**Kick-off: gantry screwdriving robot on its own stand**

A firm that rents out assembly equipment wants a robot to screw wall-switch and socket modules together. It will be moved often and run by people with an hour's training. We plan 200 a year.

**The work**
- Modules come in sets of two, up to 5 kg a set. Each has a foot of 72 × 54 mm with rounded corners and is 50 ± 0.25 mm high.
- M3 pan-head screws, 8 to 16 mm long, at up to 1.2 N m. Some sit on open steps 25 mm below the top.
- One screw every 4 s on average. Exchanging a set takes the operator 10 s, and driving must go on meanwhile.
- Travel speeds of 600 mm/s level and 300 mm/s vertical. The vertical axis carries a 3 kg payload.
- The bit returns to a taught point within 0.3 mm.

**The place**
- Loaded standing, at 850 to 1,050 mm.
- Passes a doorway of 900 × 2,000 mm complete; at most 125 kg.
- 220 V, at most 750 W; air at 0.5 MPa through 8 mm tube.
- Screws will be dropped on it. They must not reach drives or electrics.

**Hire and service**
- Change to another module in 5 minutes with hex keys.
- One technician reaches the electrics and valves without dismantling an axis.
- Emergency stop to ISO 13850: motors lose power, air vents, the head stays up.

The works cost should stay below 5,500 euros. We mill, turn, weld, fold sheet and assemble here. Regular suppliers cast, mould, extrude, forge, harden, coat, wind springs and make circuit boards.

## Design

**Where the seconds go**

A screw costs a level move (0.6 s), a 148 mm descent at 300 mm/s (0.5 s), a 48 mm bit stroke (0.2 s), the turning, and the climb (0.5 s). At 1,000 rpm, 8 mm of M3 thread takes 1.0 s and 16 mm takes 1.9 s. That makes 2.8 to 3.7 s. Fetching each screw from a pick-up point adds another descent and climb, 1 s, plus the trip, and long screws then break the 4 s limit. So a bought feeder blows each screw through a hose to the nose while the head travels.

**Two tables under a fixed bridge**

With one table the driver would wait 10 s at every exchange. A turntable solves that, but two fixtures of 189 × 194 mm make it about 425 mm across, and it still needs an axis for depth. Two shuttle tables, 348 mm apart, give both: one works while the other stands in front.

A moving bridge loses too. Bridge and head weigh an estimated 22 kg; at 5 m/s² they need 110 N, plus some 20 N of friction. A loaded table weighs about 10 kg and needs 70 N.

The nests reach 203 mm to each side, so the beam's 500 mm travel covers them. A table's 300 mm carries the 176 mm long nest past the bit, and brings its rear edge 60 mm in front of the bit for loading.

**One drive kit, used three times**

The cost aim rules out servo motors and three different axes. X and both tables share one kit: a 57 mm closed-loop stepper, a 15 mm toothed belt and two 15 mm profile rails with four blocks. A 20-tooth pulley of 3 mm pitch moves 60 mm a turn, so 600 mm/s is 600 rpm. At that speed I count on 1.2 N m; on a 9.55 mm radius that is 126 N against the 70 N needed. Load and thrust together, 110 N at a pocket's corner 66 mm off centre both ways, put about 140 N on a guide block, which is little for this size.

The Y beds and the beam core are 6063 extrusions. A year needs about 200 m of bed profile, enough for a die. Milled from solid, a 2 kg bed would start as a 12 kg block. Only the rail seats, ends and holes are then machined. Carriages, anchors and tensioners are milled from 6061 plate.

**A head that stays up**

Slide, tool, driver and payload come to about 6.3 kg, or 62 N. On a belt pulley that is a standing torque of 0.59 N m; on a ball screw of 10 mm lead it is 0.10 N m. The screw wins. Its 42 mm stepper gives 0.25 N m at 1,800 rpm, or 140 N at 90% efficiency. A 0.4 N m power-off brake on the screw holds 250 N.

In line with the screw, the motor would add some 90 mm of height. It stands behind the housing, over the beam, and drives through a 1:1 belt. Two angular-contact bearings carry the screw's thrust at the top; the lower bearing floats.

**Pushing a screw through the nose**

The nose must stay just above the work while the bit goes on, so the driver needs its own slide. Another motor and screw would cost more than a 12 mm air cylinder, which gives 57 N at 0.5 MPa. With the driver's 14 N, less 29 N of return spring, 42 N reaches the screw at 48 mm depth.

The screw enters 30° off the axis, is turned upright in a plain bore and lands in two sprung jaws. Nose and jaws are 42CrMo4, hardened where screws rub. Guide rail and block sit against shoulders, and dowels fix the nose's bracket and the driver's shelf, so that the spindle stays over the nose.

**Holding modules that differ in height**

Each module drops into a milled pocket against acetal locators, which take the driving torque together with the pocket's walls and the clamp's grip. A rigid arm across both would hold only the taller one. Foam pads 6 mm thick are squeezed by about 2 mm, so both are held. A 25 mm cylinder pushes with 245 N; the lever, 14 mm against 96 mm, leaves 36 N at the middle of a pad. The arms swing up 75° for loading.

**Dropped screws, thin covers and weight**

The walls of each bed stand 6.5 mm above the deck and carry the deck's edges. A fixed strip covers the trough, and the table's saddle passes beneath it and rises on both sides.

The base frame is 12 mm aluminium plate with windows: about 7 kg. In steel it would be 20 kg, and the machine's estimated 113 kg would pass the limit. Covers are 1.5 mm steel, laser-cut and folded, because 200 sets a year do not pay for moulds or press tools. The stand is welded from 40 × 40 × 2 mm tube.

**Leads, air and the stop**

The head's leads and two air tubes rise inside the right upright, cross the beam and run through a drag chain on top. Each table has a smaller chain on its outer side. The screw hose stays outside, in wide bends.

The stop button has two channels to a safety relay. It opens one contactor before the 48 V supply and one behind it, closes the brake and drops a valve that vents all air downstream of it. The return spring then lifts the bit.

**Building it and getting back in**

The Y units are built on the bench and closed into the dowelled frame. Uprights and the floor tray with its electrics follow, and the base goes onto the stand with its rubber mounts. Console, rear wall and tables come next, then beam, Z unit, tool and chains. The side decks follow, and the screw hose and feeder come last. Each side deck comes off by six screws, with table and chain in place, and uncovers the valves or the terminals. The middle deck slides out to the rear.

**Against the brief**

- Modules: to be tested. With the arm level, the pads are squeezed 1.9 to 2.4 mm over the height range, but the foam's stiffness decides where the arm stops. Nothing pushes a module sideways in the pocket's 1 mm of play; until sprung plungers are added, the operator must seat it against the locators.
- Screws and torque: the driver is rated for 1.2 N m; whether 42 N keeps a cross-point bit in the screw at that torque is to be tested.
- Low steps: met for screws more than 16 mm from the clamp's fingers; nearer ones can be blocked. So each module needs its own clamp arm, with fingers clear of all its screws. The jaws reach 19 mm above the pocket floor; the step lies at 25. They do not enter narrow wells: there, a head sunk by s mm needs a screw s + 8 mm long.
- 4 s a screw on average: met by calculation; to be tested. The slowest, a 16 mm screw on a low step, takes 3.9 s if the head climbs right up, or 4.1 s with speeding up at 5 m/s². Between screws on one table it must climb only 75 mm, which saves about 0.65 s.
- Exchange during driving: not met until the guard named below stops only one side.
- 5 kg, 3 kg and both speeds: met by calculation, with 70 N needed of 126 N at 600 mm/s and 62 N of 140 N at 300 mm/s; motor torque at speed is to be tested.
- 0.3 mm: to be tested. The encoder resolves 0.015 mm, but thrust twists a beam that is open at the rear.
- Loading height: met, 950 mm (850 to 1,050 allowed).
- Doorway of 900 × 2,000 mm: met without the guard, about 770 mm wide and under 1,800 mm high with the head parked. At the end of travel the chain stands 35 mm beyond the right side, and free cables swing out on the left.
- Mass: 113 kg without the guard, an estimate; to be weighed.
- Frequent moves: not met. Castors, handles and locks for the unpowered belt axes must be added; they share the 12 kg left under the limit with the guard.
- An hour's training: to be tried with new operators.
- Supply: met. The supplies give 600 W, about 680 W from the mains at 88% efficiency; only at 80% would they reach the limit of 750 W. Air enters at 0.5 MPa by 8 mm tube.
- Dropped screws: not met at the beam, where an 11 mm slot in the top lets them into the X drive; a brush or cover band must close it. The rest is to be tested.
- Module change: four screws and two dowels on each table, plus four screws for the clamp arm; 5 minutes is to be tested. The nest's screws hold in flanged steel bushes, pressed into the laminate base from below, because threads in the laminate itself would wear with every change.
- Access: met. The decks uncover drives, board, valves, relays and terminals, but not the two power supplies, which lie under the right table's bed. So these stand on a plate of their own, which closes an opening of 118 × 367 mm in the floor tray; the larger supply is 115 mm wide, and both together are 364 mm long. With the mains cord unplugged and the feeder pulled out, six screws free the plate from below, and it comes down 450 mm to rest on the stand's shelf. The supplies' leads are 450 mm longer than their runs, with the slack folded in the tray behind the relays' rail. Their earth runs through the plate's screws, so the cord stays unplugged until all six are back.
- Emergency stop: not met until the red button gets the standard's yellow background; the rest is to be tested. At the top of the stroke the spring exceeds the driver's weight by only 3 N, and cylinder friction may eat that. A stronger spring takes thrust from the screw, so spring and cylinder must be resized together.
- Cost: not costed; a costing against 5,500 euros is due before release. Shared axes, steppers, folded covers and the air-driven feed serve it.

Two more points stay open. Pulleys sit on bare motor shafts, and full belt tension exceeds most permitted side loads, so motor bearings would wear out early; an outer support bearing or a permitted tension has to be worked out. The lower Z buffer has only 2 mm of stroke; its force at 300 mm/s has to be calculated. 
The largest gap: nothing guards the front, and a single light curtain put up on site would stop the driving at every exchange. The robot must carry its own guard, which stops all that moves on the side a hand enters and keeps the head out of it while the other side works. The contactors cut every drive at once, so each table and its clamps need their own cut-off; stopping distances, cost, the doorway and the 12 kg left under the limit have to be worked out with it.

The model that follows still lacks the guard, the castors, handles and axis locks, the cover for the beam's slot, the stop button's yellow background and the fitted arms, and shows the supplies' leads without their slack. The arms come with each module; the other missing parts hold up its release.

design.py (build123d, millimetres) builds the pieces and their assembly, and ends with product, the parts list, where each made piece names the folder of its shop programs. Its other words: bodies: what moves as one, the first standing still; joins: how the copies of a body hold; joints: a tree, each at 0 in the pose drawn; loops: pins that close a linkage; couples: gears, screws, belts and cables; followers: pushed along until they touch; springs: their two ends; cables: drawn only; order: each copy with the way it comes from, and how far; show: about six seconds of the product at work; carries: the load of its use; yearly: how many are made in a year; spec: the ratings, loads, sizes and flows of such a product; drives: what moves each axis; tools: tool points with their payload. Part 1 of 5:

FILE: design.py
"""Twin-table gantry screwdriving robot with a blow-fed nose, on its stand."""

import cmath
import math
from collections import defaultdict
from contextlib import contextmanager

from build123d import *


UP, DOWN, RIGHT, LEFT, BACK, FORWARD = (Vector(v) for v in ((0, 0, 1), (0, 0, -1), (1, 0, 0), (-1, 0, 0), (0, 1, 0), (0, -1, 0)))
CUT, HERE, ORIGIN = Mode.SUBTRACT, Location(), [Vector(0, 0, 0)]


def both(half, middle=0):
    """The two places half to each side of middle."""
    return (middle - half, middle + half)


def row(count, pitch, middle=0):
    return tuple(middle + (k - (count - 1) / 2) * pitch for k in range(count))


def grid(xs, ys, zs):
    xs, ys, zs = (v if isinstance(v, tuple) else (v,) for v in (xs, ys, zs))
    return [Vector(x, y, z) for x in xs for y in ys for z in zs]


def on_level(spots, z):
    return [Vector(x, y, z) for x, y in spots]


def on_wall(spots, y):
    return [Vector(x, y, z) for x, z in spots]


def sin(degrees):
    return math.sin(math.radians(degrees))


def cos(degrees):
    return math.cos(math.radians(degrees))


def tan(degrees):
    return math.tan(math.radians(degrees))


# ---- Metric screws and their holes
PITCH = {3: 0.5, 4: 0.7, 5: 0.8, 6: 1, 8: 1, 10: 1, 12: 1.75}  # M8 and M10 are the fine threads of the ball screw and the pen cylinder
CLEARANCE = {3: 3.4, 4: 4.5, 5: 5.5, 6: 6.6}
COUNTERBORE = {3: 6.2, 4: 7.6, 5: 9.5, 6: 11}
CAP_HEAD = {3: (5.5, 2.5), 4: (7, 3), 5: (8.5, 4), 6: (10, 5)}  # ISO 4762: head, key
BUTTON_HEAD = {3: (5.7, 2), 4: (7.6, 2.5), 5: (9.5, 3), 6: (10.5, 4)}  # ISO 7380: head, key
CLINCH = {3: (4.2, 6.3, 1.5), 4: (5.4, 7.9, 2)}  # self-clinching nuts: hole, body, height
CLINCH_HOLE, STANDOFF_HOLE = CLINCH[4][0], 4.2
TIGHT, FREE = -0.02, 0.03  # reamers under and over size for pins
LEAD_IN, REAM_SPARE, DRILL_POINT = 0.3, 0.55, 118
SHEET, BEND_R = 1.5, 1.5

# ---- Base. x and y are the product's; heights of frame pieces count from the top of the floor tray
DECK, HALF_W = 900, 380  # height of the deck above the floor
PLATE, FRAME_H, TRAY_T, MOUNT_H = 12, 150, 2, 25
FLOOR = DECK - SHEET - FRAME_H
FRONT_Y, REAR_Y, SIDE_X = -408, 113, 334
SEAM_Y, INNER_FRONT = both(PLATE / 2, FRONT_Y)
INNER_REAR, BACK_Y = both(PLATE / 2, REAR_Y)
INNER_X, FRAME_X = both(PLATE / 2, SIDE_X)
CORNER_SCREW_Z, CORNER_DOWEL_Z, SPINE_H, SPINE_SCREW_Z, WINDOW_R = (22, 118), 100, 30, (127, 142), 8
FRAME_WINDOWS = [((-112, 112), (18, 116)), ((128, 222), (18, 70)), ((-222, -128), (18, 70)), ((240, 316), (18, 128)), ((-316, -240), (18, 128))]
TRAY_SCREW_X, TRAY_SCREW_Y = both(120), (-300, -20)
FRONT_MOUNT_X, REAR_MOUNT_X = both(360), both(280)
DECK_SCREW_X, SPINE_SCREW_Y = both(253), (-149, -21)
DECK_REAR, DECK_R, SKIRT_H = 122, 5, 172
SKIRT_SCREW_Y, SKIRT_SCREW_Z, SKIRT_FRONT_SCREW_Z = (-358, -15), -13, (23, 104)
TAIL_FLANGE, TAIL_SCREW_X = 24, (245, 305)
CONSOLE_TOP, CONSOLE_DEPTH, CONSOLE_H, CONSOLE_LEAN, CONSOLE_LIP = 28, 96, 203, 22, 29
CONSOLE_R, CONSOLE_KNEE_R, CHEEK_FLANGE = 15, 24, 32
TAB_X, TAB_W, TAB_LAP, CONSOLE_SCREW_X, CONSOLE_EARTH_AT = both(85) + both(SIDE_X), 24, 15, both(300), (360, 62)
SCREEN, SCREEN_GLASS, SCREEN_CUT, SCREEN_DROP = (226, 163), (172, 104), (192, 138), 95
BUTTON_HOLE, BUTTON_X, BUTTON_DROP = 22.3, row(3, 64, 261), 87  # IEC 60947-5-1 panel hole
LAMP_HOLE, LAMP_DROP = 19.4, 35
SWITCH_AT, SWITCH_CUT = (-24, -117), (22, 28)
POUCH, POUCH_AT, POUCH_RIM, POUCH_T, FILM_T = (246, 176), (-211, DECK - 96), 8, 2, 0.5
# Rear wall, as x and height
FAN_AT, FAN_PITCH, INLET_AT, INLET_CUT = (-278, 58), 50, (268, 38), (47.5, 27.5)
FEEDER_SOCKET_AT, AIR_UNIT_AT, AIR_UNIT_SCREWS = (262, 100), (-190, 134), 30
GROMMET_HOLE, GROMMET_BORE, TABLE_GROMMET, FEEDER_GROMMET, AIR_GROMMET = 16, 11, (298, 112), (-211, 42), (-142, 42)
PANEL_SCREW_X, DOOR_SCREW_X, PANEL_SCREW_Z, DOOR_HALF = both(TAIL_SCREW_X[0]) + both(TAIL_SCREW_X[1]), both(108), (9, 134), 120

# ---- Electrics on the floor tray
BOARD, BOARD_T, BOARD_Y, BOARD_Z, BOARD_HOLES = (200, 120), 1.6, 35, 8, (row(3, 94), both(54))
BOARD_PLUGS = {  # JST sockets: x, y on the board, pins
    "left keys": (-78, -52, 6), "screen": (-58, -52, 4), "Y1 drive": (-38, -52, 4), "Z drive": (-18, -52, 4),
    "X drive": (18, -52, 4), "Y2 drive": (38, -52, 4), "driver": (58, -52, 4), "right keys": (78, -52, 5),
    "fan": (-82, 52, 2), "valves": (-67, 52, 5), "left clamps": (-50, 52, 2), "Y1 home": (-34, 52, 3), "Z home": (-16, 52, 3),
    "X home": (16, 52, 3), "Y2 home": (32, 52, 3), "right clamps": (46, 52, 2), "feeder": (63, 52, 5), "brake": (81, 52, 3),
    "air": (-90, -20, 6), "screw": (-90, -4, 3), "feed depth": (-90, 8, 2), "feed up": (-90, 20, 2), "safety": (89, 20, 3), "power": (91, -20, 2)}
PLUG_PITCH = {"PH": 2, "XH": 2.5, "VH": 3.96}  # sockets with unlike pin-outs differ in series or in their number of pins
PLUG_SERIES = {**dict.fromkeys(BOARD_PLUGS, "XH"), **dict.fromkeys(("fan", "brake", "screen", "valves", "air"), "PH"),
               **dict.fromkeys(("power", "safety", "driver", "feeder"), "VH")}
MOTOR_SUPPLY, MOTOR_SUPPLY_AT, LOGIC_SUPPLY, LOGIC_SUPPLY_AT = (115, 215, 50), (167, -288), (97, 129, 30), (168, -96)
SUPPLY_SCREWS = {MOTOR_SUPPLY: (4, grid(both(25), both(75), 0)), LOGIC_SUPPLY: (3, grid(0, both(39), 0))}  # thread, places
SUPPLY_HATCH, SUPPLY_PLATE = ((108, 226), (-397, -30)), ((94, 240), (-401, -22))  # both supplies come down through the tray on their plate
SUPPLY_PLATE_SCREWS = ((100.5, 233.5), (-385, -210, -40))
DRIVE, DRIVE_X, DRIVE_Y = (34, 104, 75), dict(zip(("Y1", "Z", "X", "Y2"), row(4, 44))), -170
CONTROLLER, CONTROLLER_AT, UNIT_EAR = (140, 90, 40), (0, -320), 7
DIN_AT, DIN_LENGTH, DIN_SCREWS = (275, -205), 250, both(115)  # EN 60715 top-hat rail, 35 x 7.5
RELAY_Y, CONTACTOR_Y, TERMINALS_Y, MAINS_CONTACTOR_Y = -298, -252, -186, -130
MANIFOLD_AT, MANIFOLD_SCREWS, VALVE_Y, VALVE_PORT_X = (-278, -70), both(40), row(3, 19), both(9)
DUMP_VALVE_AT, DUMP_VALVE_SCREWS = (-282, -200), both(33)
DUMP_PORTS = dict(zip(("inlet", "feeder", "manifold"), grid(28, row(3, 15), 18)))
EARTH_AT, PANEL_EARTH_AT, LUG_T, LUG_L, LOCK_WASHER_T = (262, 10), (304, 66), 1, 16, 0.5

# ---- Stand
TUBE, TUBE_WALL, TUBE_R, LEG_H, CAP_T, FOOT_PLATE_T = 40, 2, 3, 655, 2, 12
STAND_TOP, SHELF_Z = FLOOR - TRAY_T - MOUNT_H, 295
LEG_X, LEG_Y = both(HALF_W - TUBE / 2), (-458, REAR_Y)
LEG_FOOT, STAND_Y = STAND_TOP - CAP_T - LEG_H, sum(LEG_Y) / 2
CROSS_RAIL, SIDE_RAIL = 2 * (HALF_W - TUBE), LEG_Y[1] - LEG_Y[0] - TUBE
FEEDER, FEEDER_AT = (230, 331, 283), (192, -292)
FEEDER_PORTS = dict(zip(("air", "lead", "hose"), grid(row(3, 70), FEEDER[1] / 2 + 10, 250)))
BIN, BIN_AT = (330, 230, 110), (-92, -122)

# ---- Belt axes X, Y1, Y2: x runs along the axis toward the idler, z rises from the rail seat
WEB, WEB_HALF, SHOULDER = 8, 50, 2
RAIL_W, RAIL_H, RAIL_PITCH, RAIL_GAUGE = 15, 12.5, 60, 30  # EG15 profile rail
BLOCK_L, BLOCK_W, BLOCK_H, BLOCK_SCREWS, BLOCK_SPAN = 40, 34, 24, 13, 36
CARRIAGE_HALF, CARRIAGE_T = 43, 10
CARRIAGE_TOP = BLOCK_H + CARRIAGE_T
CARRIAGE_SCREWS = (both(BLOCK_SPAN), both(BLOCK_SCREWS, -RAIL_GAUGE) + both(BLOCK_SCREWS, RAIL_GAUGE))
RAIL_SPARE = BLOCK_SPAN + BLOCK_L / 2 + 2
TEETH, BELT_PITCH, PULLEY_D, FLANGE_D = 20, 3, 18.34, 23  # HTD 3M
BELT_T, BELT_W, BELT_Z = 1.2, 15, 12
NEMA23 = dict(side=57, length=94, bolts=47.14, pilot=38.1, shaft=8, reach=25)
NEMA17 = dict(side=42, length=66, bolts=31, pilot=22, shaft=5, reach=24)
IDLER_INSET, IDLER_BEARING, STUD_D, STUD_SHANK = 28, (6, 13, 10), 10, 8
SLACKEN, TAKE_UP = 6, 2  # the idler's travel: inward to get the belt over its flange, outward to tension it
TENSIONER_X, TENSIONER_T, LOCK_SCREWS = (-12, 24), 12, (8, both(16))
ADJUSTER_Z = -WEB - TENSIONER_T / 2
ANCHOR_HALF, ANCHOR_Y, ANCHOR_GAP, ANCHOR_SCREWS, GRIP_T, GRIP_SCREW_Z, KEY_HOLE = 15, (-3, 21.5), 6.4, (both(8), 2), 4, 15, 4.8
BUFFER_D, BUFFER_H, SHORT_BUFFER_H, BUFFER_GAP, BUFFER_Z, BUFFER_STUD = 12, 20, 8, 1, 31, 6
STOP, STOP_SCREWS, STOP_SINK = (40, 15, 40), (20, 33), 7.5
SPACERS = {"Short spacer": 8, "Long spacer": 15}
FLAG_T, FLAG_REACH, FLAG_SCREWS, FLAG_Z = 1, 24, (22, 36), BLOCK_H + CARRIAGE_T / 2
SENSOR_SCREWS, SENSOR_LEAD_Y, LEAD_HOLE = (-8, both(3.5)), -4, 4.5

# ---- Y units and tables
Y_X, Y_SEAT, Y_TRAVEL, TABLE_Y = 174, DECK - 40, 300, -330
Y_MIDDLE = TABLE_Y + Y_TRAVEL / 2
BED_ENDS, BED_LEG, BED_DEPTH, BED_SCREW_Z = (Y_MIDDLE - INNER_REAR, Y_MIDDLE - INNER_FRONT), 10, 28, (-5, -21)
TROUGH_H, TROUGH_T, DECK_LEDGE = 46.5, 3, 6  # the bed's walls stand above the deck and keep dropped screws out of the base
TROUGH_HALF = WEB_HALF + TROUGH_T
Y_IDLER, Y_CENTRES = BED_ENDS[1] - IDLER_INSET, 450
RISER_HALF, RISER_TOP, RISER_SCREWS, RISER_DOWELS = 12, 42, (both(24), both(6.5)), both(36)
SADDLE_HALF, SADDLE_H, SADDLE_FLOOR, SADDLE_CHEEK, TABLE_SCREW_Y = 84, 18, 6, 16, both(30)
SADDLE_HUMP, HUMP_H, SADDLE_PLAY = 59.5, 11.5, 1.3  # the saddle winds over the bed's walls and under the strip's lips
CHEEK_X = both(SADDLE_HALF - SADDLE_CHEEK / 2)
STRIP_W, STRIP_REAR, STRIP_LIP, STRIP_SCREW_X = 125, 132, 7.5, both(45)
COVER_BLOCK, COVER_BLOCK_SCREWS, DECK_GAP = (116, 12, 16.5), both(18), both(TROUGH_HALF + 0.5, Y_X)  # the deck parts under the strips
DECK_PLAY = 1
STRIP_Z = DECK + COVER_BLOCK[2]
TABLE_HALF, TABLE_T = 104, 6
TABLE_Z = Y_SEAT + RISER_TOP + SADDLE_H

# ---- Fixtures: x points outward from the table's middle
FIXTURE_X, FIXTURE_HALF, FIXTURE_T, FIXTURE_R, FIXTURE_RECESS = (-81, 108), 97, 14, 22, (14, 88, 6)
FIXTURE_Z = TABLE_Z + TABLE_T
FIXTURE_TOP = FIXTURE_Z + FIXTURE_T
FIXTURE_SCREWS = [(50, -78), (50, 78), (-50, -55), (-50, 55)]
NEST, NEST_X, NEST_SCREWS, NEST_DOWEL_Y = (110, 176, 18), -26, (42, 77), both(78)
NEST_BUSH, BUSH_SINK = (8, 11, 2, 12), 0.3  # body, flange, the flange's height, length
POCKET_HALF, POCKET_Y, POCKET_DEPTH = 40, (9, 66), 8
LOCATOR, LOCATOR_SINK = (22, 12, 12), 4.5
LOCATOR_SPOTS = [(-44, y, 0) for y in both(31) + both(48)] + [(x, 0, 90) for x in both(19)]

# ---- Lever clamps: from the middle of the cylinder's foot
CLAMP_X, CLAMP_Y, CYLINDER, CYLINDER_H, CYLINDER_BOLTS = 83, 43, 40, 50, both(14)
PORT_Z, FITTING_OUT, FITTING_L, GROOVE_AT = (9, 40), 12, 14, 9
HEAD_T, LUG_X, LUG_Z, PIN_D = 4, -16, 62, 4
LINK, LINK_W, LINK_T, LEVER_PIVOT, LEVER_L, LEVER_W, OPEN_ANGLE = 18, 10, 3, 14, 52, 12, 75
FORK_W, ARM_ROOT, ARM_TIP, ARM_T, ARM_SCREWS = 5.4, 26, 157, 10, (-33, -45)
PAD, PAD_INSET = (90, 10, 6), 2
WORK_H, LOW_SEAT_H = 50, 25  # above the pocket's floor: the modules' clamped top, and their lowest screw seat


def link_lean(lever_angle):
    """How far the links lean outward from upright at this angle of the lever."""
    return math.degrees(math.asin((-LUG_X - LEVER_PIVOT * cos(lever_angle)) / LINK))


def rod_eye_height(lever_angle):
    return LUG_Z + LINK * cos(link_lean(lever_angle)) - LEVER_PIVOT * sin(lever_angle)


CLAMP_STROKE, PISTON_Z = 20, (8, 18)
CLAMP_SHUT = round(rod_eye_height(0) - rod_eye_height(OPEN_ANGLE), 1)  # the pads lie level on the work; the rest of the stroke squeezes
REED_Z = round(sum(PISTON_Z) / 2 + CLAMP_SHUT)

# ---- Bridge
UPRIGHT_W, UPRIGHT_D, UPRIGHT_WALL, UPRIGHT_GROOVES = 40, 108, 6, (16, 88)
RIB_Y, HEEL_Y, DUCT_Y = 52, 101, (58, 94)
OUTER_BOLT_Y, UPRIGHT_BOLT_Z, UPRIGHT_DOWEL_Z, PORT_SPAN = 14, (12, 132), (30, 118), (50, 104)
BEAM_BOLT_X, BEAM_DOWEL_X = (348, 362), 355
BEAM_Z, X_SEAT, X_TRAVEL, END_CAP_T, BEAM_FLANGE = DECK + 416, 24, 500, 10, 5
BEAM_FRONT, BEAM_REAR, BEAM_LIP, SLIT_Y, SLIT_HALF = -20, 128, 8.5, 16, 343
GUARD_H, GUARD_T, NECK_Z = 24.5, 2, 26  # lips that keep fingers from the belt, and the carriage's neck over them
BEAM_BOTTOM, BEAM_TOP, CORE_HALF = BEAM_Z - WEB_HALF, BEAM_Z + WEB_HALF + SHEET, HALF_W - END_CAP_T
X_IDLER, X_CENTRES = CORE_HALF - IDLER_INSET, 681
CAP_X, CAP_SCREW_Z = both(HALF_W - END_CAP_T / 2), both(43)
COVER_SCREW_Z, TOP_SCREW_Y = both(22), (27, 113)
BEAM_NOTCH, BEAM_HATCH = ((FRAME_X + UPRIGHT_WALL, HALF_W), DUCT_Y), ((-308, -272), (72, 112))  # where the leads enter the beam, and come up to the chain
HOSE_D, HOSE_CLIP_T, HOSE_CLIP_SCREW = 8, 1.5, 12  # the screw hose, 8 x 6, and the P-clips behind the bridge
UPRIGHT_CLIP, BEAM_CLIP_X, BEAM_CLIP_Z = (367, DECK + 110), (190, 90), 12  # their screws
LEDGE, LEDGE_SCREWS, LEDGE_DOWEL_X = (54, 77), (both(30), both(66)), 8

# ---- Z unit: x and y are the product's, heights count from the housing's lower end
Z_FOOT, Z_H, Z_HALF, Z_REAR, Z_FRONT, Z_WALL, Z_SEAM = DECK + 255, 355, 52, -24, -78, 4, -59
Z_SEAT, Z_BODY_H, Z_TRAVEL = Z_REAR - WEB, Z_H - SHEET, 180
Z_INNER, Z_INNER_FRONT = Z_HALF - Z_WALL, Z_FRONT + SHEET
Z_COVER_HALF, Z_COVER_SCREWS = 36.5, (both(22), (6, 347))
SLIDE_Z, SLIDE_FOOT, SLIDE_TOP, SLIDE_FRONT, LUG, LUG_SCREW_Z = 228, -27, 35, -72, (37.5, 46.5), both(20)
LUG_SCREW_X = both(sum(LUG) / 2)
Z_RAIL_X, Z_RAIL_L, Z_BLOCKS, Z_FLAG_X, Z_BUFFER = -17, 266, both(21, 8), -33, (-41, -62)
Z_MIDDLE = SLIDE_Z + (sum(Z_BLOCKS) - Z_TRAVEL) / 2
Z_SENSOR = SLIDE_Z + SLIDE_TOP + FLAG_REACH
SCREW_X, SCREW_Y, SCREW_D, SCREW_LEAD = 22, -53, 12, 10
NUT_D, NUT_L, NUT_FLANGE = 24, 32, 8
NUT_SCREWS = [(16 * cos(a), 16 * sin(a)) for a in (60, 120, 240, 300)]
THRUST_BEARING, TAIL_BEARING, THRUST_PROUD = (8, 22, 7), (6, 13, 5), 0.1  # the retainer bears on the rings, not on the block
TOP_BLOCK_Z, TOP_BLOCK_T, TOP_BLOCK_WALL, FOOT_BLOCK_T, Z_BLOCK_SCREW_X = 300, 18, 8, 12, row(3, 40)
RETAINER_T, RETAINER_SCREWS, BRAKE_SCREWS, BRAKE_LEAD = 4, both(17), both(15.5), (44.5, 280)
MOTOR_PLATE_Z, MOTOR_PLATE_T, MOTOR_PLATE_SCREWS = 323, 8, both(22)
Z_CENTRES, Z_BELT_W, Z_BELT_Z = 60, 9, 341
Z_MOTOR_Y, BELT_WAY = SCREW_Y + Z_CENTRES, (both(16, SCREW_X), (Z_BELT_Z - 8, Z_H + 10))
BOX_REAR, BOX_H, BOX_SCREW_X = 58, 92, both(36)
LOUVRE, LOUVRE_Y, LOUVRE_Z = (44, 6), 21, row(5, 16, -45)

# ---- Tool: heights count from the middle of the tool plate
TOOL_Z = Z_FOOT + SLIDE_Z
TOOL_PLATE_Y, TOOL_PLATE_HALF, TOOL_PLATE_Z, SPARE_HOLES = (-88, -80), 47, both(65), (both(38), both(57))
BAR_Y, BAR_HALF, BAR_Z, BAR_SCREWS = (-100, -88), 20, (-200, 60), (both(13), (-58, 52))
FEED_RAIL_Z, FEED_RAIL_L, FEED_RAIL_HOLES, FEED_BLOCK_H, FEED_BLOCK_SCREWS = -78, 160, row(6, 25), 13, both(10)  # MGN12
FEED_RAIL_W, FEED_BLOCK_W, FEED_BLOCK_Z, FEED_STROKE, DRIVE_DEPTH = 12, 27, -25, 60, 48
REGISTER, REGISTER_ROOM = 1, 0.3  # rail and block lie in grooves, against the left shoulder; with the dowels these keep the spindle over the nose
FEED_SEAT = BAR_Y[0] + REGISTER
HOLDER_HALF, HOLDER_T, HOLDER_TOP, HOLDER_SCREW_X, HOLDER_DOWEL_X, HOLDER_SINK, SHELF_T = 22, 12, -5.7, both(16), both(8), 4, 12
HOLDER_Y = (FEED_SEAT - FEED_BLOCK_H + REGISTER - HOLDER_T, FEED_SEAT - FEED_BLOCK_H + REGISTER)
PEN_Y, PEN_Z, PEN_L, PEN_BRACKET_T, PEN_SCREW_X, PEN_PORTS = -141, 13, 98, 10, both(13), (8, 90)
PEN_BORE, PEN_D, PEN_HALF, PEN_SPARE, PEN_SWITCHES = 12, 13.5, 7.5, 2.5, {"feed up": 78, "feed depth": 33}  # the piston stops short of both covers
PEN_HOLE, PEN_SEAT_T, PEN_NUT, PEN_NUT_ROOM = 10.5, 4, (10, 14, 3), (24, 17)  # a nut holds the cylinder with its ports to the left
FEED_STOP, FEED_STOP_L, BUFFER_RING = (-17, sum(HOLDER_Y) / 2), 100, (4.95, 10, 4)
SPRING_ROD_AT, SPRING_ROD_L, SPRING_ROD_GRIP, SPRING_SINK = (-35, -126), 220, 10, 3
RETURN_SPRING = dict(wire=1, outer=10, active_coils=56, free_length=205, fitted_length=135)  # 17 N holds the driver's 14 N up without air
SCREW_SENSOR, SCREW_SENSOR_HALF, SENSOR_SCREW_Y = Pos(-39, -186, 50) * Rot(-22, 0, 0), 8, (12, 22)  # the hose runs through it
HOSE_ARM_T, HOSE_ARM_SCREW_Z = 3, (32, 50)
BIT_Y, BIT_D, BIT_L = -182, 4, 110
DRIVER, DRIVER_H, DRIVER_Z, DRIVER_CAPS, DRIVER_PILOT, DRIVER_BOLTS = 56, 125, -54, (9, 5), 26, both(16)
CHUCK_L, BIT_GRIP, DRIVER_PLUG_H = 46, 23, 95
NOSE_Z, NOSE_H, NOSE_HALF, NOSE_TONGUE, NOSE_SCREWS, NOSE_DOWELS = -197, 36, 12, 10, (both(5), 23), (both(7.5), 31)
NOSE_BRACKET_TOP, NOSE_BRACKET_T, NOSE_ARM_T, NOSE_BRACKET_SCREWS = -159, 8, 12, (both(14), (-193, -165))
NOSE_ARM_TOP = NOSE_Z + NOSE_H - NOSE_TONGUE
NOSE_BRACKET_DOWELS = (NOSE_BRACKET_SCREWS[0], NOSE_ARM_TOP - NOSE_ARM_T / 2)
PASSAGE, INLET_ANGLE, INLET_L, JUNCTION_Z, COLLAR_D, COLLAR_H = 6.5, 30, 33, 2, 12, 8  # for ISO 7045 M3 x 8 to 16
INLET_D, THROAT_H, COLLAR_SEAT, GUIDE_BUSH, BIT_WAY = 6.3, JUNCTION_Z + 3, 9, (4.3, 8, 8), 4.8  # the bush is DIN 179 A
HOSE_SEAT = COLLAR_SEAT + REAM_SPARE + (COLLAR_D - 0.2 - HOSE_D) / 2 / tan(DRILL_POINT / 2)  # the hose ends on the inlet's rim, so a screw meets no step
SPOUT_L, SPOUT_HALF, SPOUT_R = 9.5, 4.4, 1  # an unbroken bore below the junction turns the screw upright before it meets the jaws
INLET_WAY = Vector(0, -sin(INLET_ANGLE), cos(INLET_ANGLE))
INLET_MOUTH = UP * JUNCTION_Z + INLET_WAY * INLET_L
JAW_W, JAW_L, JAW_X, JAW_TAIL, JAW_PIN_Z, JAW_SPRING_Z, JAW_SLOT_X = 10, 37, (6.2, 12.4), 23, 8, 19, 5
JAW_PIN_X, JAW_SPRING_X = sum(JAW_X) / 2, (3.5, 9.5)

# ---- Drag chains
CHAIN_H, CHAIN_WALL, CHAIN_PIN, CHAIN_SCREW, CHAIN_TONGUE = 20, 2, 5, 23, 30
X_CHAIN = dict(pitch=20, width=46, radius=53, bend=30, closed=True, links=42, end=242, reach=(-X_TRAVEL / 2, X_TRAVEL / 2))
Y_CHAIN = dict(pitch=25, width=24, radius=28, bend=54, closed=False, links=20, end=362, reach=(-Y_TRAVEL, 0))
X_CHAIN_AT, Y_CHAIN_X, Y_CHAIN_Y = (-232, 93), 320, REAR_Y - CHAIN_SCREW
TOW_Y, TOW_W, TOW_SCREW_X = Y_CHAIN_Y - Y_CHAIN["end"] + CHAIN_SCREW - TABLE_Y, 20, (76, 92)
TOW_H, TOW_T = DECK + 2 * Y_CHAIN["radius"] - FIXTURE_TOP, 4
CHAIN_SHELF_Z, CHAIN_SHELF_X = BEAM_TOP + 2 * X_CHAIN["radius"], X_CHAIN_AT[0] + X_CHAIN["end"] - CHAIN_SCREW


# ================================================================ Features
def outline(corners):
    """A face through corners (u, v); a third number rounds that corner."""
    with BuildSketch() as sketch:
        Polygon(*[c[:2] for c in corners], align=None)
        for u, v, radius in (c for c in corners if len(c) == 3 and c[2]):
            fillet(sketch.vertices().sort_by_distance((u, v, 0))[0], radius)
    return sketch.sketch


def oblong(us, vs, radius=0):
    return outline([(us[0], vs[0], radius), (us[1], vs[0], radius), (us[1], vs[1], radius), (us[0], vs[1], radius)])


def slot(length, width, spots, angle=0):
    with BuildSketch() as sketch:
        with Locations(*spots):
            SlotOverall(length, width, rotation=angle)
    return sketch.sketch


def hexagon(across):
    with BuildSketch() as sketch:
        RegularPolygon(across / 2, 6, major_radius=False)
    return sketch.sketch


def sheet_sides(line, t):
    """Both faces of sheet that lies t thick to the left of a line of corners (u, v, inside bend radius)."""
    points = [complex(*c[:2]) for c in line]
    ways = [(b - a) / abs(b - a) for a, b in zip(points, points[1:])]
    near, far = [], []
    for corner, point, before, after in zip(line, points, ways[:1] + ways, ways + ways[-1:]):
        turn = cmath.phase(after / before)
        other = point + 1j * before * cmath.rect(t / math.cos(turn / 2), turn / 2)
        radii = (0, 0) if len(corner) == 2 else (corner[2] + t, corner[2]) if turn > 0 else (corner[2], corner[2] + t)
        near.append((point.real, point.imag, radii[0]))
        far.append((other.real, other.imag, radii[1]))
    return near, far


def folded(line, t=SHEET):
    """The section of bent sheet."""
    near, far = sheet_sides(line, t)
    return outline(near + far[::-1])


def along_x(sketch, span, mode=Mode.ADD):
    """Extrudes a sketch in y, z over a span of x."""
    extrude(Plane.YZ.offset(min(span)) * sketch, abs(span[1] - span[0]), dir=RIGHT, mode=mode)


def along_y(sketch, span, mode=Mode.ADD):
    """Extrudes a sketch in x, z over a span of y."""
    extrude(Plane.XZ.offset(-min(span)) * sketch, abs(span[1] - span[0]), dir=BACK, mode=mode)


def along_z(sketch, span, mode=Mode.ADD):
    """Extrudes a sketch in x, y over a span of z."""
    extrude(Plane.XY.offset(min(span)) * sketch, abs(span[1] - span[0]), dir=UP, mode=mode)


def block(xs, ys, zs, mode=Mode.ADD):
    with Locations((sum(xs) / 2, sum(ys) / 2, sum(zs) / 2)):
        Box(abs(xs[1] - xs[0]), abs(ys[1] - ys[0]), abs(zs[1] - zs[0]), mode=mode)


def turned(profile, mode=Mode.ADD):
    """Revolves corners (radius, z) about z."""
    revolve(Plane.XZ * outline(profile), Axis.Z, mode=mode)


def boss(d, length, points=ORIGIN, way=UP, mode=Mode.ADD):
    with Locations(*[Plane(p, z_dir=way) for p in points]):
        Cylinder(d / 2, length, align=(Align.CENTER, Align.CENTER, Align.MIN), mode=mode)


def drill(d, depth, points=ORIGIN, way=UP):
    boss(d, depth, points, way, CUT)


def stepped_hole(steps, points, way, pointed=False):
    """A hole of (diameter, depth) steps from each point; pointed, it ends in the drill's cone."""
    d, depth = steps[-1]
    with BuildPart() as cutter:
        turned([(0, 0), *[(size / 2, z) for size, z in steps], (0, depth + pointed * d / 2 / tan(DRILL_POINT / 2))])
    with Locations(*[Plane(p, z_dir=way) for p in points]):
        add(cutter.part, mode=CUT)


def tap(m, depth, points, way, through=False):
    """A thread at its major diameter; a blind one is drilled three pitches deeper."""
    core = [] if through else [(m - PITCH[m], depth), (m - PITCH[m], depth + 3 * PITCH[m])]
    stepped_hole([(m, 0), (m, depth), *core], points, way, not through)


def ream(d, depth, points, way, through=False):
    pilot = [] if through else [(round(d - 0.2, 1), depth), (round(d - 0.2, 1), depth + REAM_SPARE)]
    stepped_hole([(d + 2 * LEAD_IN, 0), (d, LEAD_IN), (d, depth), *pilot], points, way, not through)


def seat(d, depth, relief, thickness, points, way):
    """A bored seat with a lead-in and a shoulder."""
    stepped_hole([(d + 1, 0), (d, 0.5), (d, depth), (relief, depth), (relief, thickness)], points, way)


def clear(m, thickness, points, way):
    drill(CLEARANCE[m], thickness, points, way)


def counterbore(m, thickness, points, way, sink=None):
    sink = sink or m + 0.5
    stepped_hole([(COUNTERBORE[m], 0), (COUNTERBORE[m], sink), (CLEARANCE[m], sink), (CLEARANCE[m], thickness)], points, way)


def countersink(m, thickness, points, way):
    head = 2.24 * m  # ISO 10642
    stepped_hole([(head, 0), (CLEARANCE[m], (head - CLEARANCE[m]) / 2), (CLEARANCE[m], thickness)], points, way)


# ================================================================ Stand
def tube_section():
    with BuildSketch() as sketch:
        RectangleRounded(TUBE, TUBE, TUBE_R)
        RectangleRounded(TUBE - 2 * TUBE_WALL, TUBE - 2 * TUBE_WALL, TUBE_R - TUBE_WALL, mode=CUT)
    return sketch.sketch


def mount_holes(xs, ys):
    """For the bolts of the robot's rubber feet, and below them for the key."""
    clear(6, TUBE_WALL, grid(xs, ys, TUBE / 2), DOWN)
    drill(COUNTERBORE[6], TUBE_WALL, grid(xs, ys, -TUBE / 2))


def make_leg():
    with BuildPart() as piece:
        along_z(tube_section(), (0, LEG_H))
    return piece.part


def make_cross_rail():
    with BuildPart() as piece:
        along_x(tube_section(), both(CROSS_RAIL / 2))
        mount_holes(REAR_MOUNT_X, 0)
    return piece.part


def make_side_rail():
    with BuildPart() as piece:
        along_y(tube_section(), both(SIDE_RAIL / 2))
        mount_holes(0, FRONT_Y - STAND_Y)
    return piece.part


def make_leg_cap():
    with BuildPart() as piece:
        along_z(oblong(both(TUBE / 2), both(TUBE / 2), TUBE_R), (0, CAP_T))
    return piece.part


def make_foot_plate():
    with BuildPart() as piece:
        along_z(oblong(both(TUBE / 2), both(TUBE / 2), TUBE_R), (0, FOOT_PLATE_T))
        tap(12, FOOT_PLATE_T, ORIGIN, UP, through=True)
    return piece.part


def make_shelf():
    x, y, lap, weld_room = CROSS_RAIL / 2, SIDE_RAIL / 2, 28, 4
    with BuildPart() as piece:
        block(both(x + lap), both(y - weld_room), (-SHEET, 0))
        block(both(x - weld_room), both(y + lap), (-SHEET, 0))
    return piece.part


# ================================================================ Inner frame
BED_SCREWS = (both(WEB_HALF - BED_LEG / 2, -Y_X) + both(WEB_HALF - BED_LEG / 2, Y_X), tuple(Y_SEAT - FLOOR + z for z in BED_SCREW_Z))
BED_DOWELS = (BED_SCREWS[0], sum(BED_SCREWS[1]) / 2)
COVER_BLOCK_X = tuple(middle + x for middle in both(Y_X) for x in COVER_BLOCK_SCREWS)
Y_ADJUSTERS = (both(Y_X), Y_SEAT - FLOOR + ADJUSTER_Z)


def chain_screws(chain, middle=0):
    return both(chain["width"] / 2 - 8, middle)


def cross_plate_features(half, inward):
    """What the front and the rear plate share."""
    outside = -inward.Y * PLATE / 2
    along_y(outline([(-half, 0), (half, 0), (half, FRAME_H, DECK_R + 1), (-half, FRAME_H, DECK_R + 1)]), both(PLATE / 2))
    for xs, zs in FRAME_WINDOWS:
        along_y(oblong(xs, zs, WINDOW_R), both(PLATE), CUT)
    counterbore(6, PLATE, grid(both(SIDE_X), outside, CORNER_SCREW_Z), inward)
    counterbore(5, PLATE, grid(0, outside, SPINE_SCREW_Z) + grid(BED_SCREWS[0], outside, BED_SCREWS[1]), inward)
    ream(6 + TIGHT, PLATE, grid(both(SIDE_X), outside, CORNER_DOWEL_Z), inward, through=True)
    ream(4 + TIGHT, PLATE, grid(BED_DOWELS[0], outside, BED_DOWELS[1]), inward, through=True)
    tap(4, 12, grid(TRAY_SCREW_X, 0, 0), UP)
    tap(4, 10, grid(COVER_BLOCK_X, 0, FRAME_H), DOWN)


def make_front_plate():
    half = HALF_W - SHEET
    with BuildPart() as piece:
        cross_plate_features(half, BACK)
        counterbore(5, PLATE, grid(Y_ADJUSTERS[0], -PLATE / 2, Y_ADJUSTERS[1]), BACK)
        for x in TAB_X:  # notches for the console's tabs
            block(both(TAB_W / 2 + 2, x), both(PLATE), both(SHEET, FRAME_H), CUT)
        tap(4, PLATE, grid(both(Y_X, RAIL_GAUGE), PLATE / 2, Y_SEAT - FLOOR + BUFFER_Z), FORWARD, through=True)
        tap(6, 14, grid(FRONT_MOUNT_X, 0, 0), UP)
        tap(4, 12, grid(CONSOLE_SCREW_X, 0, 0), UP)
        tap(4, 10, grid(DECK_SCREW_X, 0, FRAME_H) + grid(TAB_X, 0, FRAME_H - SHEET), DOWN)
        for way in (LEFT, RIGHT):
            tap(4, 10, grid(-way.X * half, 0, SKIRT_FRONT_SCREW_Z), way)
    return piece.part


def make_rear_plate():
    with BuildPart() as piece:
        cross_plate_features(FRAME_X + 4, FORWARD)
        for side in both(1):  # rebates for the uprights
            block((side * FRAME_X, side * HALF_W), (-PLATE, UPRIGHT_D + 0.5 - REAR_Y), (0, FRAME_H), CUT)
        tap(6, 12, grid(REAR_MOUNT_X, 0, 0), UP)
        tap(3, 8, grid(chain_screws(Y_CHAIN, -Y_CHAIN_X) + chain_screws(Y_CHAIN, Y_CHAIN_X), 0, FRAME_H), DOWN)
        tap(4, PLATE, grid(PANEL_SCREW_X + DOOR_SCREW_X, PLATE / 2, PANEL_SCREW_Z), FORWARD, through=True)
        tap(4, PLATE, grid(both(AIR_UNIT_SCREWS / 2, AIR_UNIT_AT[0]), PLATE / 2, AIR_UNIT_AT[1]), FORWARD, through=True)
    return piece.part


def make_side_plate():
    face = PLATE / 2
    with BuildPart() as piece:
        block(both(face), (INNER_FRONT, INNER_REAR), (0, FRAME_H))
        for y in row(3, 122, -196):
            along_x(oblong(both(52, y), (24, FRAME_H - 22), WINDOW_R), both(PLATE), CUT)
        along_x(oblong(DUCT_Y, PORT_SPAN, 5.5), both(PLATE), CUT)
        for end, way in ((INNER_FRONT, BACK), (INNER_REAR, FORWARD)):
            tap(6, 17, grid(0, end, CORNER_SCREW_Z), way)
            ream(6 + FREE, 9, grid(0, end, CORNER_DOWEL_Z), way)
        tap(4, 12, grid(0, TRAY_SCREW_Y, 0), UP)
        tap(6, PLATE, grid(face, OUTER_BOLT_Y, UPRIGHT_BOLT_Z), LEFT, through=True)
        clear(6, PLATE, grid(face, HEEL_Y, UPRIGHT_BOLT_Z), LEFT)
        ream(6 + TIGHT, PLATE, grid(face, RIB_Y, UPRIGHT_DOWEL_Z), LEFT, through=True)
    return piece.part


def make_spine():
    heights = tuple(z - FRAME_H for z in SPINE_SCREW_Z)
    with BuildPart() as piece:
        block(both(PLATE / 2), (INNER_FRONT, INNER_REAR), (-SPINE_H, 0))
        tap(5, 12, grid(0, INNER_FRONT, heights), BACK)
        tap(5, 12, grid(0, INNER_REAR, heights), FORWARD)
        tap(4, 10, grid(0, SPINE_SCREW_Y, 0), DOWN)
    return piece.part


TRAY_SCREWS = grid(TRAY_SCREW_X, (FRONT_Y, REAR_Y), -TRAY_T) + grid(both(SIDE_X), TRAY_SCREW_Y, -TRAY_T)
MOUNTS = grid(FRONT_MOUNT_X, FRONT_Y, 0) + grid(REAR_MOUNT_X, REAR_Y, 0)
SUPPLY_HOLES = {m: [Vector(*at, -TRAY_T) + p for p in spots] for at, (m, spots) in zip((MOTOR_SUPPLY_AT, LOGIC_SUPPLY_AT), SUPPLY_SCREWS.values())}
DRIVE_HOLES = grid(tuple(DRIVE_X.values()), both(DRIVE[1] / 2 + UNIT_EAR, DRIVE_Y), 0) + grid(CONTROLLER_AT[0], both(CONTROLLER[1] / 2 + UNIT_EAR, CONTROLLER_AT[1]), 0)
DIN_HOLES = [Vector(*DIN_AT) + BACK * y for y in DIN_SCREWS]
VALVE_HOLES = [Vector(*at) + BACK * y for at, screws in ((MANIFOLD_AT, MANIFOLD_SCREWS), (DUMP_VALVE_AT, DUMP_VALVE_SCREWS)) for y in screws]
TRAY_NUTS = DRIVE_HOLES + DIN_HOLES + VALVE_HOLES + [Vector(*EARTH_AT)]
PILLARS = [p + BACK * BOARD_Y for p in grid(*BOARD_HOLES, 0)]


def make_floor_tray():
    half, hem = HALF_W - SHEET, DECK - SKIRT_H - FLOOR
    with BuildPart() as piece:
        along_y(folded([(half, hem), (half, 0, TRAY_T), (-half, 0, TRAY_T), (-half, hem)], TRAY_T), (SEAM_Y, -1))
        block(both(FRAME_X - 0.5), (-1, BACK_Y), (-TRAY_T, 0))
        block(*SUPPLY_HATCH, (-TRAY_T, 0), CUT)
        clear(4, TRAY_T, TRAY_SCREWS + grid(CONSOLE_SCREW_X, FRONT_Y, -TRAY_T), UP)
        clear(6, TRAY_T, MOUNTS, DOWN)
        drill(CLINCH_HOLE, TRAY_T, TRAY_NUTS + grid(*SUPPLY_PLATE_SCREWS, 0), DOWN)
        drill(STANDOFF_HOLE, TRAY_T, PILLARS, DOWN)
        drill(CLINCH_HOLE, 2 * half, grid(half, SKIRT_SCREW_Y, SKIRT_SCREW_Z), LEFT)
    return piece.part


def make_supply_plate():
    """It closes the tray's hatch from below and carries both power supplies."""
    with BuildPart() as piece:
        block(*SUPPLY_PLATE, (-TRAY_T, 0))
        clear(4, TRAY_T, SUPPLY_HOLES[4] + grid(*SUPPLY_PLATE_SCREWS, -TRAY_T), UP)
        clear(3, TRAY_T, SUPPLY_HOLES[3], UP)
    return piece.part


# ================================================================ Shell
def make_middle_deck():
    """The lid over the drives and the board; it slides out to the rear."""
    with BuildPart() as piece:
        block(both(DECK_GAP[0]), (SEAM_Y, DECK_REAR), (-SHEET, 0))
        clear(4, SHEET, grid(TAB_X[:2], FRONT_Y, 0) + grid(0, SPINE_SCREW_Y, 0), DOWN)
    return piece.part


def skirt_screws(side):
    return grid(side * HALF_W, FRONT_Y, SKIRT_FRONT_SCREW_Z) + grid(side * HALF_W, SKIRT_SCREW_Y, SKIRT_SCREW_Z)


def side_deck_features():
    """The lid over the valves, or over the terminals and relays; it slides out sideways under table and chain."""
    along_y(folded([(HALF_W, -SKIRT_H), (HALF_W, 0, DECK_R), (DECK_GAP[1], 0)]), (SEAM_Y, -0.5))
    clear(4, SHEET, grid((DECK_SCREW_X[1], SIDE_X), FRONT_Y, 0), DOWN)
    clear(4, SHEET, [p + UP * (FLOOR - DECK) for p in skirt_screws(1)], LEFT)


def make_right_deck():
    with BuildPart() as piece:
        side_deck_features()
    return piece.part


def make_left_deck():
    with BuildPart() as piece:
        side_deck_features()
        mirror(about=Plane.YZ, mode=Mode.REPLACE)
    return piece.part


def deck_tail_features():  # it stays between the uprights when a side deck comes off
    along_x(folded([(DECK_REAR, -TAIL_FLANGE), (DECK_REAR, 0, BEND_R), (0, 0)]), (DECK_GAP[1], FRAME_X - 0.5))
    clear(3, SHEET, grid(chain_screws(Y_CHAIN, Y_CHAIN_X), REAR_Y, 0), DOWN)
    clear(4, SHEET, grid(TAIL_SCREW_X, DECK_REAR, FLOOR - DECK + PANEL_SCREW_Z[1]), FORWARD)


def make_right_deck_tail():
    with BuildPart() as piece:
        deck_tail_features()
    return piece.part


def make_left_deck_tail():
    with BuildPart() as piece:
        deck_tail_features()
        mirror(about=Plane.YZ, mode=Mode.REPLACE)
    return piece.part


KNEE = (CONSOLE_DEPTH - CONSOLE_TOP) / tan(CONSOLE_LEAN)
CONSOLE_LINE = [(-0.3, 0), (-CONSOLE_TOP, 0, CONSOLE_R), (-CONSOLE_DEPTH, -KNEE, CONSOLE_KNEE_R), (-CONSOLE_DEPTH, -CONSOLE_H, BEND_R), (CONSOLE_LIP - CONSOLE_DEPTH, -CONSOLE_H)]
PANEL = Plane((0, -CONSOLE_TOP, 0), x_dir=RIGHT, z_dir=(0, -cos(CONSOLE_LEAN), sin(CONSOLE_LEAN)))


def make_console():
    with BuildPart() as piece:
        along_x(folded(CONSOLE_LINE), both(HALF_W))
        with BuildSketch(PANEL):
            with Locations((0, -SCREEN_DROP)):
                RectangleRounded(*SCREEN_CUT, 1)
            with Locations(*[(side * x, -BUTTON_DROP) for side in both(1) for x in BUTTON_X]):
                Circle(BUTTON_HOLE / 2)
            with Locations(*[(x, -LAMP_DROP) for x in both(BUTTON_X[2])]):
                Circle(LAMP_HOLE / 2)
        extrude(amount=2 * SHEET, both=True, mode=CUT)
    return piece.part


def cheek_features(side):
    corner = SHEET + BEND_R
    inside = sheet_sides(CONSOLE_LINE, SHEET)[1]
    along_x(outline([(-corner, -SHEET), *inside[1:], (inside[-1][0], -SKIRT_H, 1), (-corner, -SKIRT_H)]), (-side * SHEET, 0))
    flange = [(0, -2 * corner), (0, 0, BEND_R), (-side * CHEEK_FLANGE, 0)]
    along_z(folded(flange[::side]), (FLOOR - DECK, -SHEET))


def make_left_cheek():
    with BuildPart() as piece:
        cheek_features(-1)
    return piece.part


def make_right_cheek():
    with BuildPart() as piece:
        cheek_features(1)
        block(both(SHEET), both(SWITCH_CUT[0] / 2, SWITCH_AT[0]), both(SWITCH_CUT[1] / 2, SWITCH_AT[1]), CUT)
        drill(4, SHEET, grid(CONSOLE_EARTH_AT[0] - HALF_W, 0, FLOOR - DECK + CONSOLE_EARTH_AT[1]), FORWARD)  # for the earth stud
    return piece.part


def make_console_floor():
    front, back, half, tray = SHEET - CONSOLE_DEPTH + 0.5, -8, HALF_W - SHEET, FLOOR - TRAY_T - DECK + SKIRT_H
    with BuildPart() as piece:
        block(both(half), (front, back), (0, SHEET))
        along_x(folded([(back, 0), (-2, 0, BEND_R), (-2, tray - SHEET, BEND_R), (PLATE, tray - SHEET)]), both(HALF_W - TUBE))
        clear(5, SHEET, grid(CONSOLE_SCREW_X, PLATE / 2, tray), DOWN)
        for x in TRAY_SCREW_X:  # notches that pass the tray's screws
            along_z(oblong(both(6, x), (1.5, 2 * PLATE), 5), (tray - SHEET, tray), CUT)
    return piece.part


def make_console_tab():
    with BuildPart() as piece:
        along_z(oblong(both(TAB_W / 2), (-TAB_LAP, PLATE), 2), (-SHEET, 0))
        clear(5, SHEET, grid(0, PLATE / 2, 0), DOWN)
    return piece.part


GROMMETS = [(-TABLE_GROMMET[0], TABLE_GROMMET[1]), TABLE_GROMMET, FEEDER_GROMMET, AIR_GROMMET]
FAN_SCREWS = (both(FAN_PITCH / 2, FAN_AT[0]), both(FAN_PITCH / 2, FAN_AT[1]))


def make_rear_panel():
    with BuildPart() as piece:
        along_y(oblong(both(FRAME_X + 4), (0, FRAME_H - BEND_R), DECK_R + 1), (0, SHEET))
        along_y(oblong(*FRAME_WINDOWS[0], WINDOW_R), (0, SHEET), CUT)
        block(both(INLET_CUT[0] / 2, INLET_AT[0]), (0, SHEET), both(INLET_CUT[1] / 2, INLET_AT[1]), CUT)
        along_y(slot(40, 4, [(FAN_AT[0], z) for z in row(7, 6.5, FAN_AT[1])]), (0, SHEET), CUT)
        drill(GROMMET_HOLE, SHEET, on_wall(GROMMETS, 0), BACK)
        drill(16.2, SHEET, on_wall([FEEDER_SOCKET_AT], 0), BACK)  # GX16 socket
        clear(4, SHEET, grid(PANEL_SCREW_X + DOOR_SCREW_X, 0, PANEL_SCREW_Z) + grid(FAN_SCREWS[0], 0, FAN_SCREWS[1]) + on_wall([PANEL_EARTH_AT], 0), BACK)
        clear(4, SHEET, grid(both(AIR_UNIT_SCREWS / 2, AIR_UNIT_AT[0]), 0, AIR_UNIT_AT[1]), BACK)
    return piece.part


def make_rear_door():
    with BuildPart() as piece:
        along_y(oblong(both(DOOR_HALF), (2, FRAME_H - 8), 4), (0, SHEET))
        along_y(slot(50, 4, [(x, z) for x in row(3, 62) for z in row(6, 10, 72)]), (0, SHEET), CUT)
        clear(4, SHEET, grid(DOOR_SCREW_X, 0, PANEL_SCREW_Z), BACK)
    return piece.part


def make_document_frame():
    with BuildPart() as piece:
        with BuildSketch():
            RectangleRounded(*POUCH, 5)
            RectangleRounded(POUCH[0] - 2 * POUCH_RIM, POUCH[1] - 2 * POUCH_RIM, 2, mode=CUT)
        extrude(amount=POUCH_T)
    return piece.part


def make_document_window():
    with BuildPart() as piece:
        with BuildSketch():
            RectangleRounded(POUCH[0] - 2, POUCH[1] - 2, 4)
        extrude(amount=FILM_T)
    return piece.part


def make_controller_board():
    with BuildPart() as piece:
        block(both(BOARD[0] / 2), both(BOARD[1] / 2), (0, BOARD_T))
        drill(3.2, BOARD_T, grid(*BOARD_HOLES, 0))
    return piece.part


# ================================================================ Belt axes
def rail_holes(length):
    return row(int((length - 12) // RAIL_PITCH) + 1, RAIL_PITCH)


def rail_length(travel):
    return travel + 2 * RAIL_SPARE


def stop_places(travel):
    """The stop blocks, facing the carriage; a Y axis has the front plate in place of its second one."""
    face = travel / 2 + CARRIAGE_HALF + BUFFER_GAP + BUFFER_H
    return [Pos(side * face, RAIL_GAUGE) * Rot(0, 0, 90 - 90 * side) for side in (both(1) if travel == X_TRAVEL else (-1,))]


def sensor_spot(travel):
    return Vector(-travel / 2 - CARRIAGE_HALF - FLAG_REACH, -RAIL_GAUGE, 0)

SEAT_HALF = RAIL_GAUGE + RAIL_W / 2
RAIL_SEAT = (-SEAT_HALF, SEAT_HALF + 0.3)  # the master rail lies against its shoulder


def web_features(ends, travel, idler, centres, stands_at):
    """The rail seat of a bed or of the beam, and all that is screwed to it."""
    motor, slide, middle = idler - centres, SLACKEN + TAKE_UP, idler + (TAKE_UP - SLACKEN) / 2
    block(ends, RAIL_SEAT, (0, SHOULDER), CUT)
    tap(4, WEB, grid(rail_holes(rail_length(travel)), both(RAIL_GAUGE), 0), DOWN, through=True)
    tap(5, WEB, [(place * Pos(x, 0)).position for place in stop_places(travel) for x in STOP_SCREWS], DOWN, through=True)
    ream(NEMA23["pilot"] + 0.1, WEB, grid(motor, 0, 0), DOWN, through=True)
    tap(4, WEB, grid(both(NEMA23["bolts"] / 2, motor), both(NEMA23["bolts"] / 2), 0), DOWN, through=True)
    along_z(slot(STUD_D + 0.5 + slide, STUD_D + 0.5, [(middle, 0)]), (-WEB, 0), CUT)
    along_z(slot(CLEARANCE[5] + slide, CLEARANCE[5], [(middle + LOCK_SCREWS[0], y) for y in LOCK_SCREWS[1]]), (-WEB, 0), CUT)
    tap(3, WEB, [sensor_spot(travel) + p for p in grid(*SENSOR_SCREWS, 0)], DOWN, through=True)
    drill(LEAD_HOLE, WEB, [sensor_spot(travel) + BACK * SENSOR_LEAD_Y], DOWN)
    drill(KEY_HOLE, TROUGH_T + GUARD_T, [p + RIGHT * stands_at for p in grid(ANCHOR_SCREWS[0], TROUGH_HALF, GRIP_SCREW_Z)], FORWARD)  # to the belt anchor's set screws


def web_face():
    """The rail side of an extruded web, with stock left on the seat."""
    return [(SEAT_HALF - 1, SHOULDER), (SEAT_HALF - 2, 0.5), (2 - SEAT_HALF, 0.5), (1 - SEAT_HALF, SHOULDER)]


def mirrored(half):
    return [(-c[0], *c[1:]) for c in half[::-1]]


def bed_section():
    deck, ledge = DECK - SHEET - Y_SEAT, TROUGH_HALF + DECK_LEDGE
    leg = [(WEB_HALF - BED_LEG, -WEB, 1), (WEB_HALF - BED_LEG, -BED_DEPTH, 1), (WEB_HALF, -BED_DEPTH, 1), (WEB_HALF, -WEB, 1), (TROUGH_HALF, -WEB, 1)]
    wall = [(TROUGH_HALF, deck - TROUGH_T, 1), (ledge, deck - TROUGH_T, 1), (ledge, deck, 1), (TROUGH_HALF, deck, 0.4),
            (TROUGH_HALF, TROUGH_H, 1), (WEB_HALF, TROUGH_H, 1), (WEB_HALF, SHOULDER, 1)]
    return outline(leg + wall + web_face() + mirrored(leg + wall))


def make_y_bed():
    legs = both(WEB_HALF - BED_LEG / 2)
    with BuildPart() as piece:
        along_x(bed_section(), BED_ENDS)
        web_features(BED_ENDS, Y_TRAVEL, Y_IDLER, Y_CENTRES, Y_TRAVEL / 2)
        for end, way in zip(BED_ENDS, (RIGHT, LEFT)):
            tap(5, 12, grid(end, legs, BED_SCREW_Z), way)
            ream(4 + FREE, 7, grid(end, legs, sum(BED_SCREW_Z) / 2), way)
    return piece.part


def make_stop_block():
    length, width, height = STOP
    with BuildPart() as piece:
        block((0, length), both(width / 2), (0, height))
        counterbore(5, height, grid(STOP_SCREWS, 0, height), DOWN, sink=STOP_SINK)
        tap(4, 8, grid(0, 0, BUFFER_Z), RIGHT)
    return piece.part


def carriage_features(half_width, top):
    block(both(CARRIAGE_HALF), both(half_width), (BLOCK_H, CARRIAGE_TOP))
    counterbore(4, CARRIAGE_T, grid(*CARRIAGE_SCREWS, CARRIAGE_TOP), DOWN)
    counterbore(4, top - BLOCK_H, grid(*ANCHOR_SCREWS, top), DOWN, sink=top - CARRIAGE_TOP + 4.5)
    tap(3, 6, grid(-CARRIAGE_HALF, tuple(y - RAIL_GAUGE for y in FLAG_SCREWS), FLAG_Z), RIGHT)


def make_y_carriage():
    with BuildPart() as piece:
        block(both(CARRIAGE_HALF), both(RISER_HALF), (CARRIAGE_TOP, RISER_TOP))
        carriage_features(WEB_HALF - 1, RISER_TOP)
        tap(4, 12, grid(*RISER_SCREWS, RISER_TOP), DOWN)
        ream(4 + TIGHT, 7, grid(RISER_DOWELS, 0, RISER_TOP), DOWN)
    return piece.part


BELT_EDGES, ANCHOR_SLOT = both(BELT_W / 2 + 0.5, BELT_Z), (PULLEY_D / 2, PULLEY_D / 2 + ANCHOR_GAP)
TOOTH_GAPS = grid(row(9, BELT_PITCH), ANCHOR_SLOT[0] - 0.3, BELT_EDGES[0])


def make_belt_anchor():
    with BuildPart() as piece:
        block(both(ANCHOR_HALF), ANCHOR_Y, (BELT_EDGES[0], BLOCK_H))
        drill(2, BELT_W + 1, TOOTH_GAPS)
        block(both(ANCHOR_HALF), ANCHOR_SLOT, BELT_EDGES, CUT)
        tap(4, 12, grid(*ANCHOR_SCREWS, BLOCK_H), DOWN)
        tap(4, ANCHOR_Y[1] - ANCHOR_SLOT[1], grid(ANCHOR_SCREWS[0], ANCHOR_Y[1], GRIP_SCREW_Z), FORWARD, through=True)
    return piece.part


def make_pressure_plate():
    with BuildPart() as piece:
        along_y(oblong(both(ANCHOR_HALF), both(BELT_W / 2 + 0.3), 1), (0, GRIP_T))
        drill(4.2, 0.8, grid(ANCHOR_SCREWS[0], GRIP_T, GRIP_SCREW_Z - BELT_Z), FORWARD)  # seats for the set screws
    return piece.part


def make_tensioner():
    with BuildPart() as piece:
        along_z(oblong(TENSIONER_X, both(22), 2), (-TENSIONER_T, 0))
        ream(STUD_SHANK, TENSIONER_T, ORIGIN, DOWN, through=True)
        tap(5, TENSIONER_T, grid(*LOCK_SCREWS, 0), DOWN, through=True)
        tap(5, 14, grid(TENSIONER_X[1], 0, -TENSIONER_T / 2), LEFT)
    return piece.part


IDLER_SEAT = both(IDLER_BEARING[2] / 2, BELT_Z)
STUD_PROFILE = [
    (STUD_SHANK / 2 - 0.3, 0.5 - WEB - TENSIONER_T), (STUD_SHANK / 2 + 0.015, 1.5 - WEB - TENSIONER_T), (STUD_SHANK / 2 + 0.015, -WEB), (STUD_D / 2, -WEB),
    (STUD_D / 2, 1), (3.8, 1), (3.8, IDLER_SEAT[0]), (IDLER_BEARING[0] / 2, IDLER_SEAT[0]),
    (IDLER_BEARING[0] / 2, IDLER_SEAT[1] - 0.5), (IDLER_BEARING[0] / 2 - 0.3, IDLER_SEAT[1] - 0.2)]
STUD_THREAD = 7


def make_idler_stud():
    top = STUD_PROFILE[-1][1]
    with BuildPart() as piece:
        turned([(0, STUD_PROFILE[0][1]), *STUD_PROFILE, (0, top)])
        tap(3, STUD_THREAD, grid(0, 0, top), DOWN)
    return piece.part


def make_home_flag():
    tip = -FLAG_REACH - 6
    with BuildPart() as piece:
        along_z(folded([(tip, -FLAG_T / 2), (0, -FLAG_T / 2, FLAG_T), (0, FLAG_SCREWS[1] + 3.5)], FLAG_T), both(4.5, FLAG_Z))
        block((tip, 3 - FLAG_REACH), both(FLAG_T / 2), (RAIL_H + 2.5, FLAG_Z))
        clear(3, FLAG_T, grid(0, FLAG_SCREWS, FLAG_Z), LEFT)
    return piece.part


# ================================================================ Tables and fixtures
def make_saddle():
    length = both(CARRIAGE_HALF)
    with BuildPart() as piece:
        along_z(oblong(both(SADDLE_HALF), length, 1), (0, SADDLE_H))
        block(both(SADDLE_HALF - SADDLE_CHEEK), length, (SADDLE_FLOOR, SADDLE_H), CUT)
        block(both(SADDLE_HUMP), length, (0, HUMP_H))
        for wall in both(TROUGH_HALF - TROUGH_T / 2):
            block(both(TROUGH_T / 2 + SADDLE_PLAY, wall), length, (0, TROUGH_H - RISER_TOP + SADDLE_PLAY), CUT)
        countersink(4, HUMP_H, grid(RISER_SCREWS[1], RISER_SCREWS[0], HUMP_H), DOWN)
        ream(4 + FREE, HUMP_H, grid(0, RISER_DOWELS, 0), UP, through=True)
        tap(5, 12, grid(CHEEK_X, TABLE_SCREW_Y, SADDLE_H), DOWN)
        ream(4 + TIGHT, 7, grid(CHEEK_X, 0, SADDLE_H), DOWN)
    return piece.part
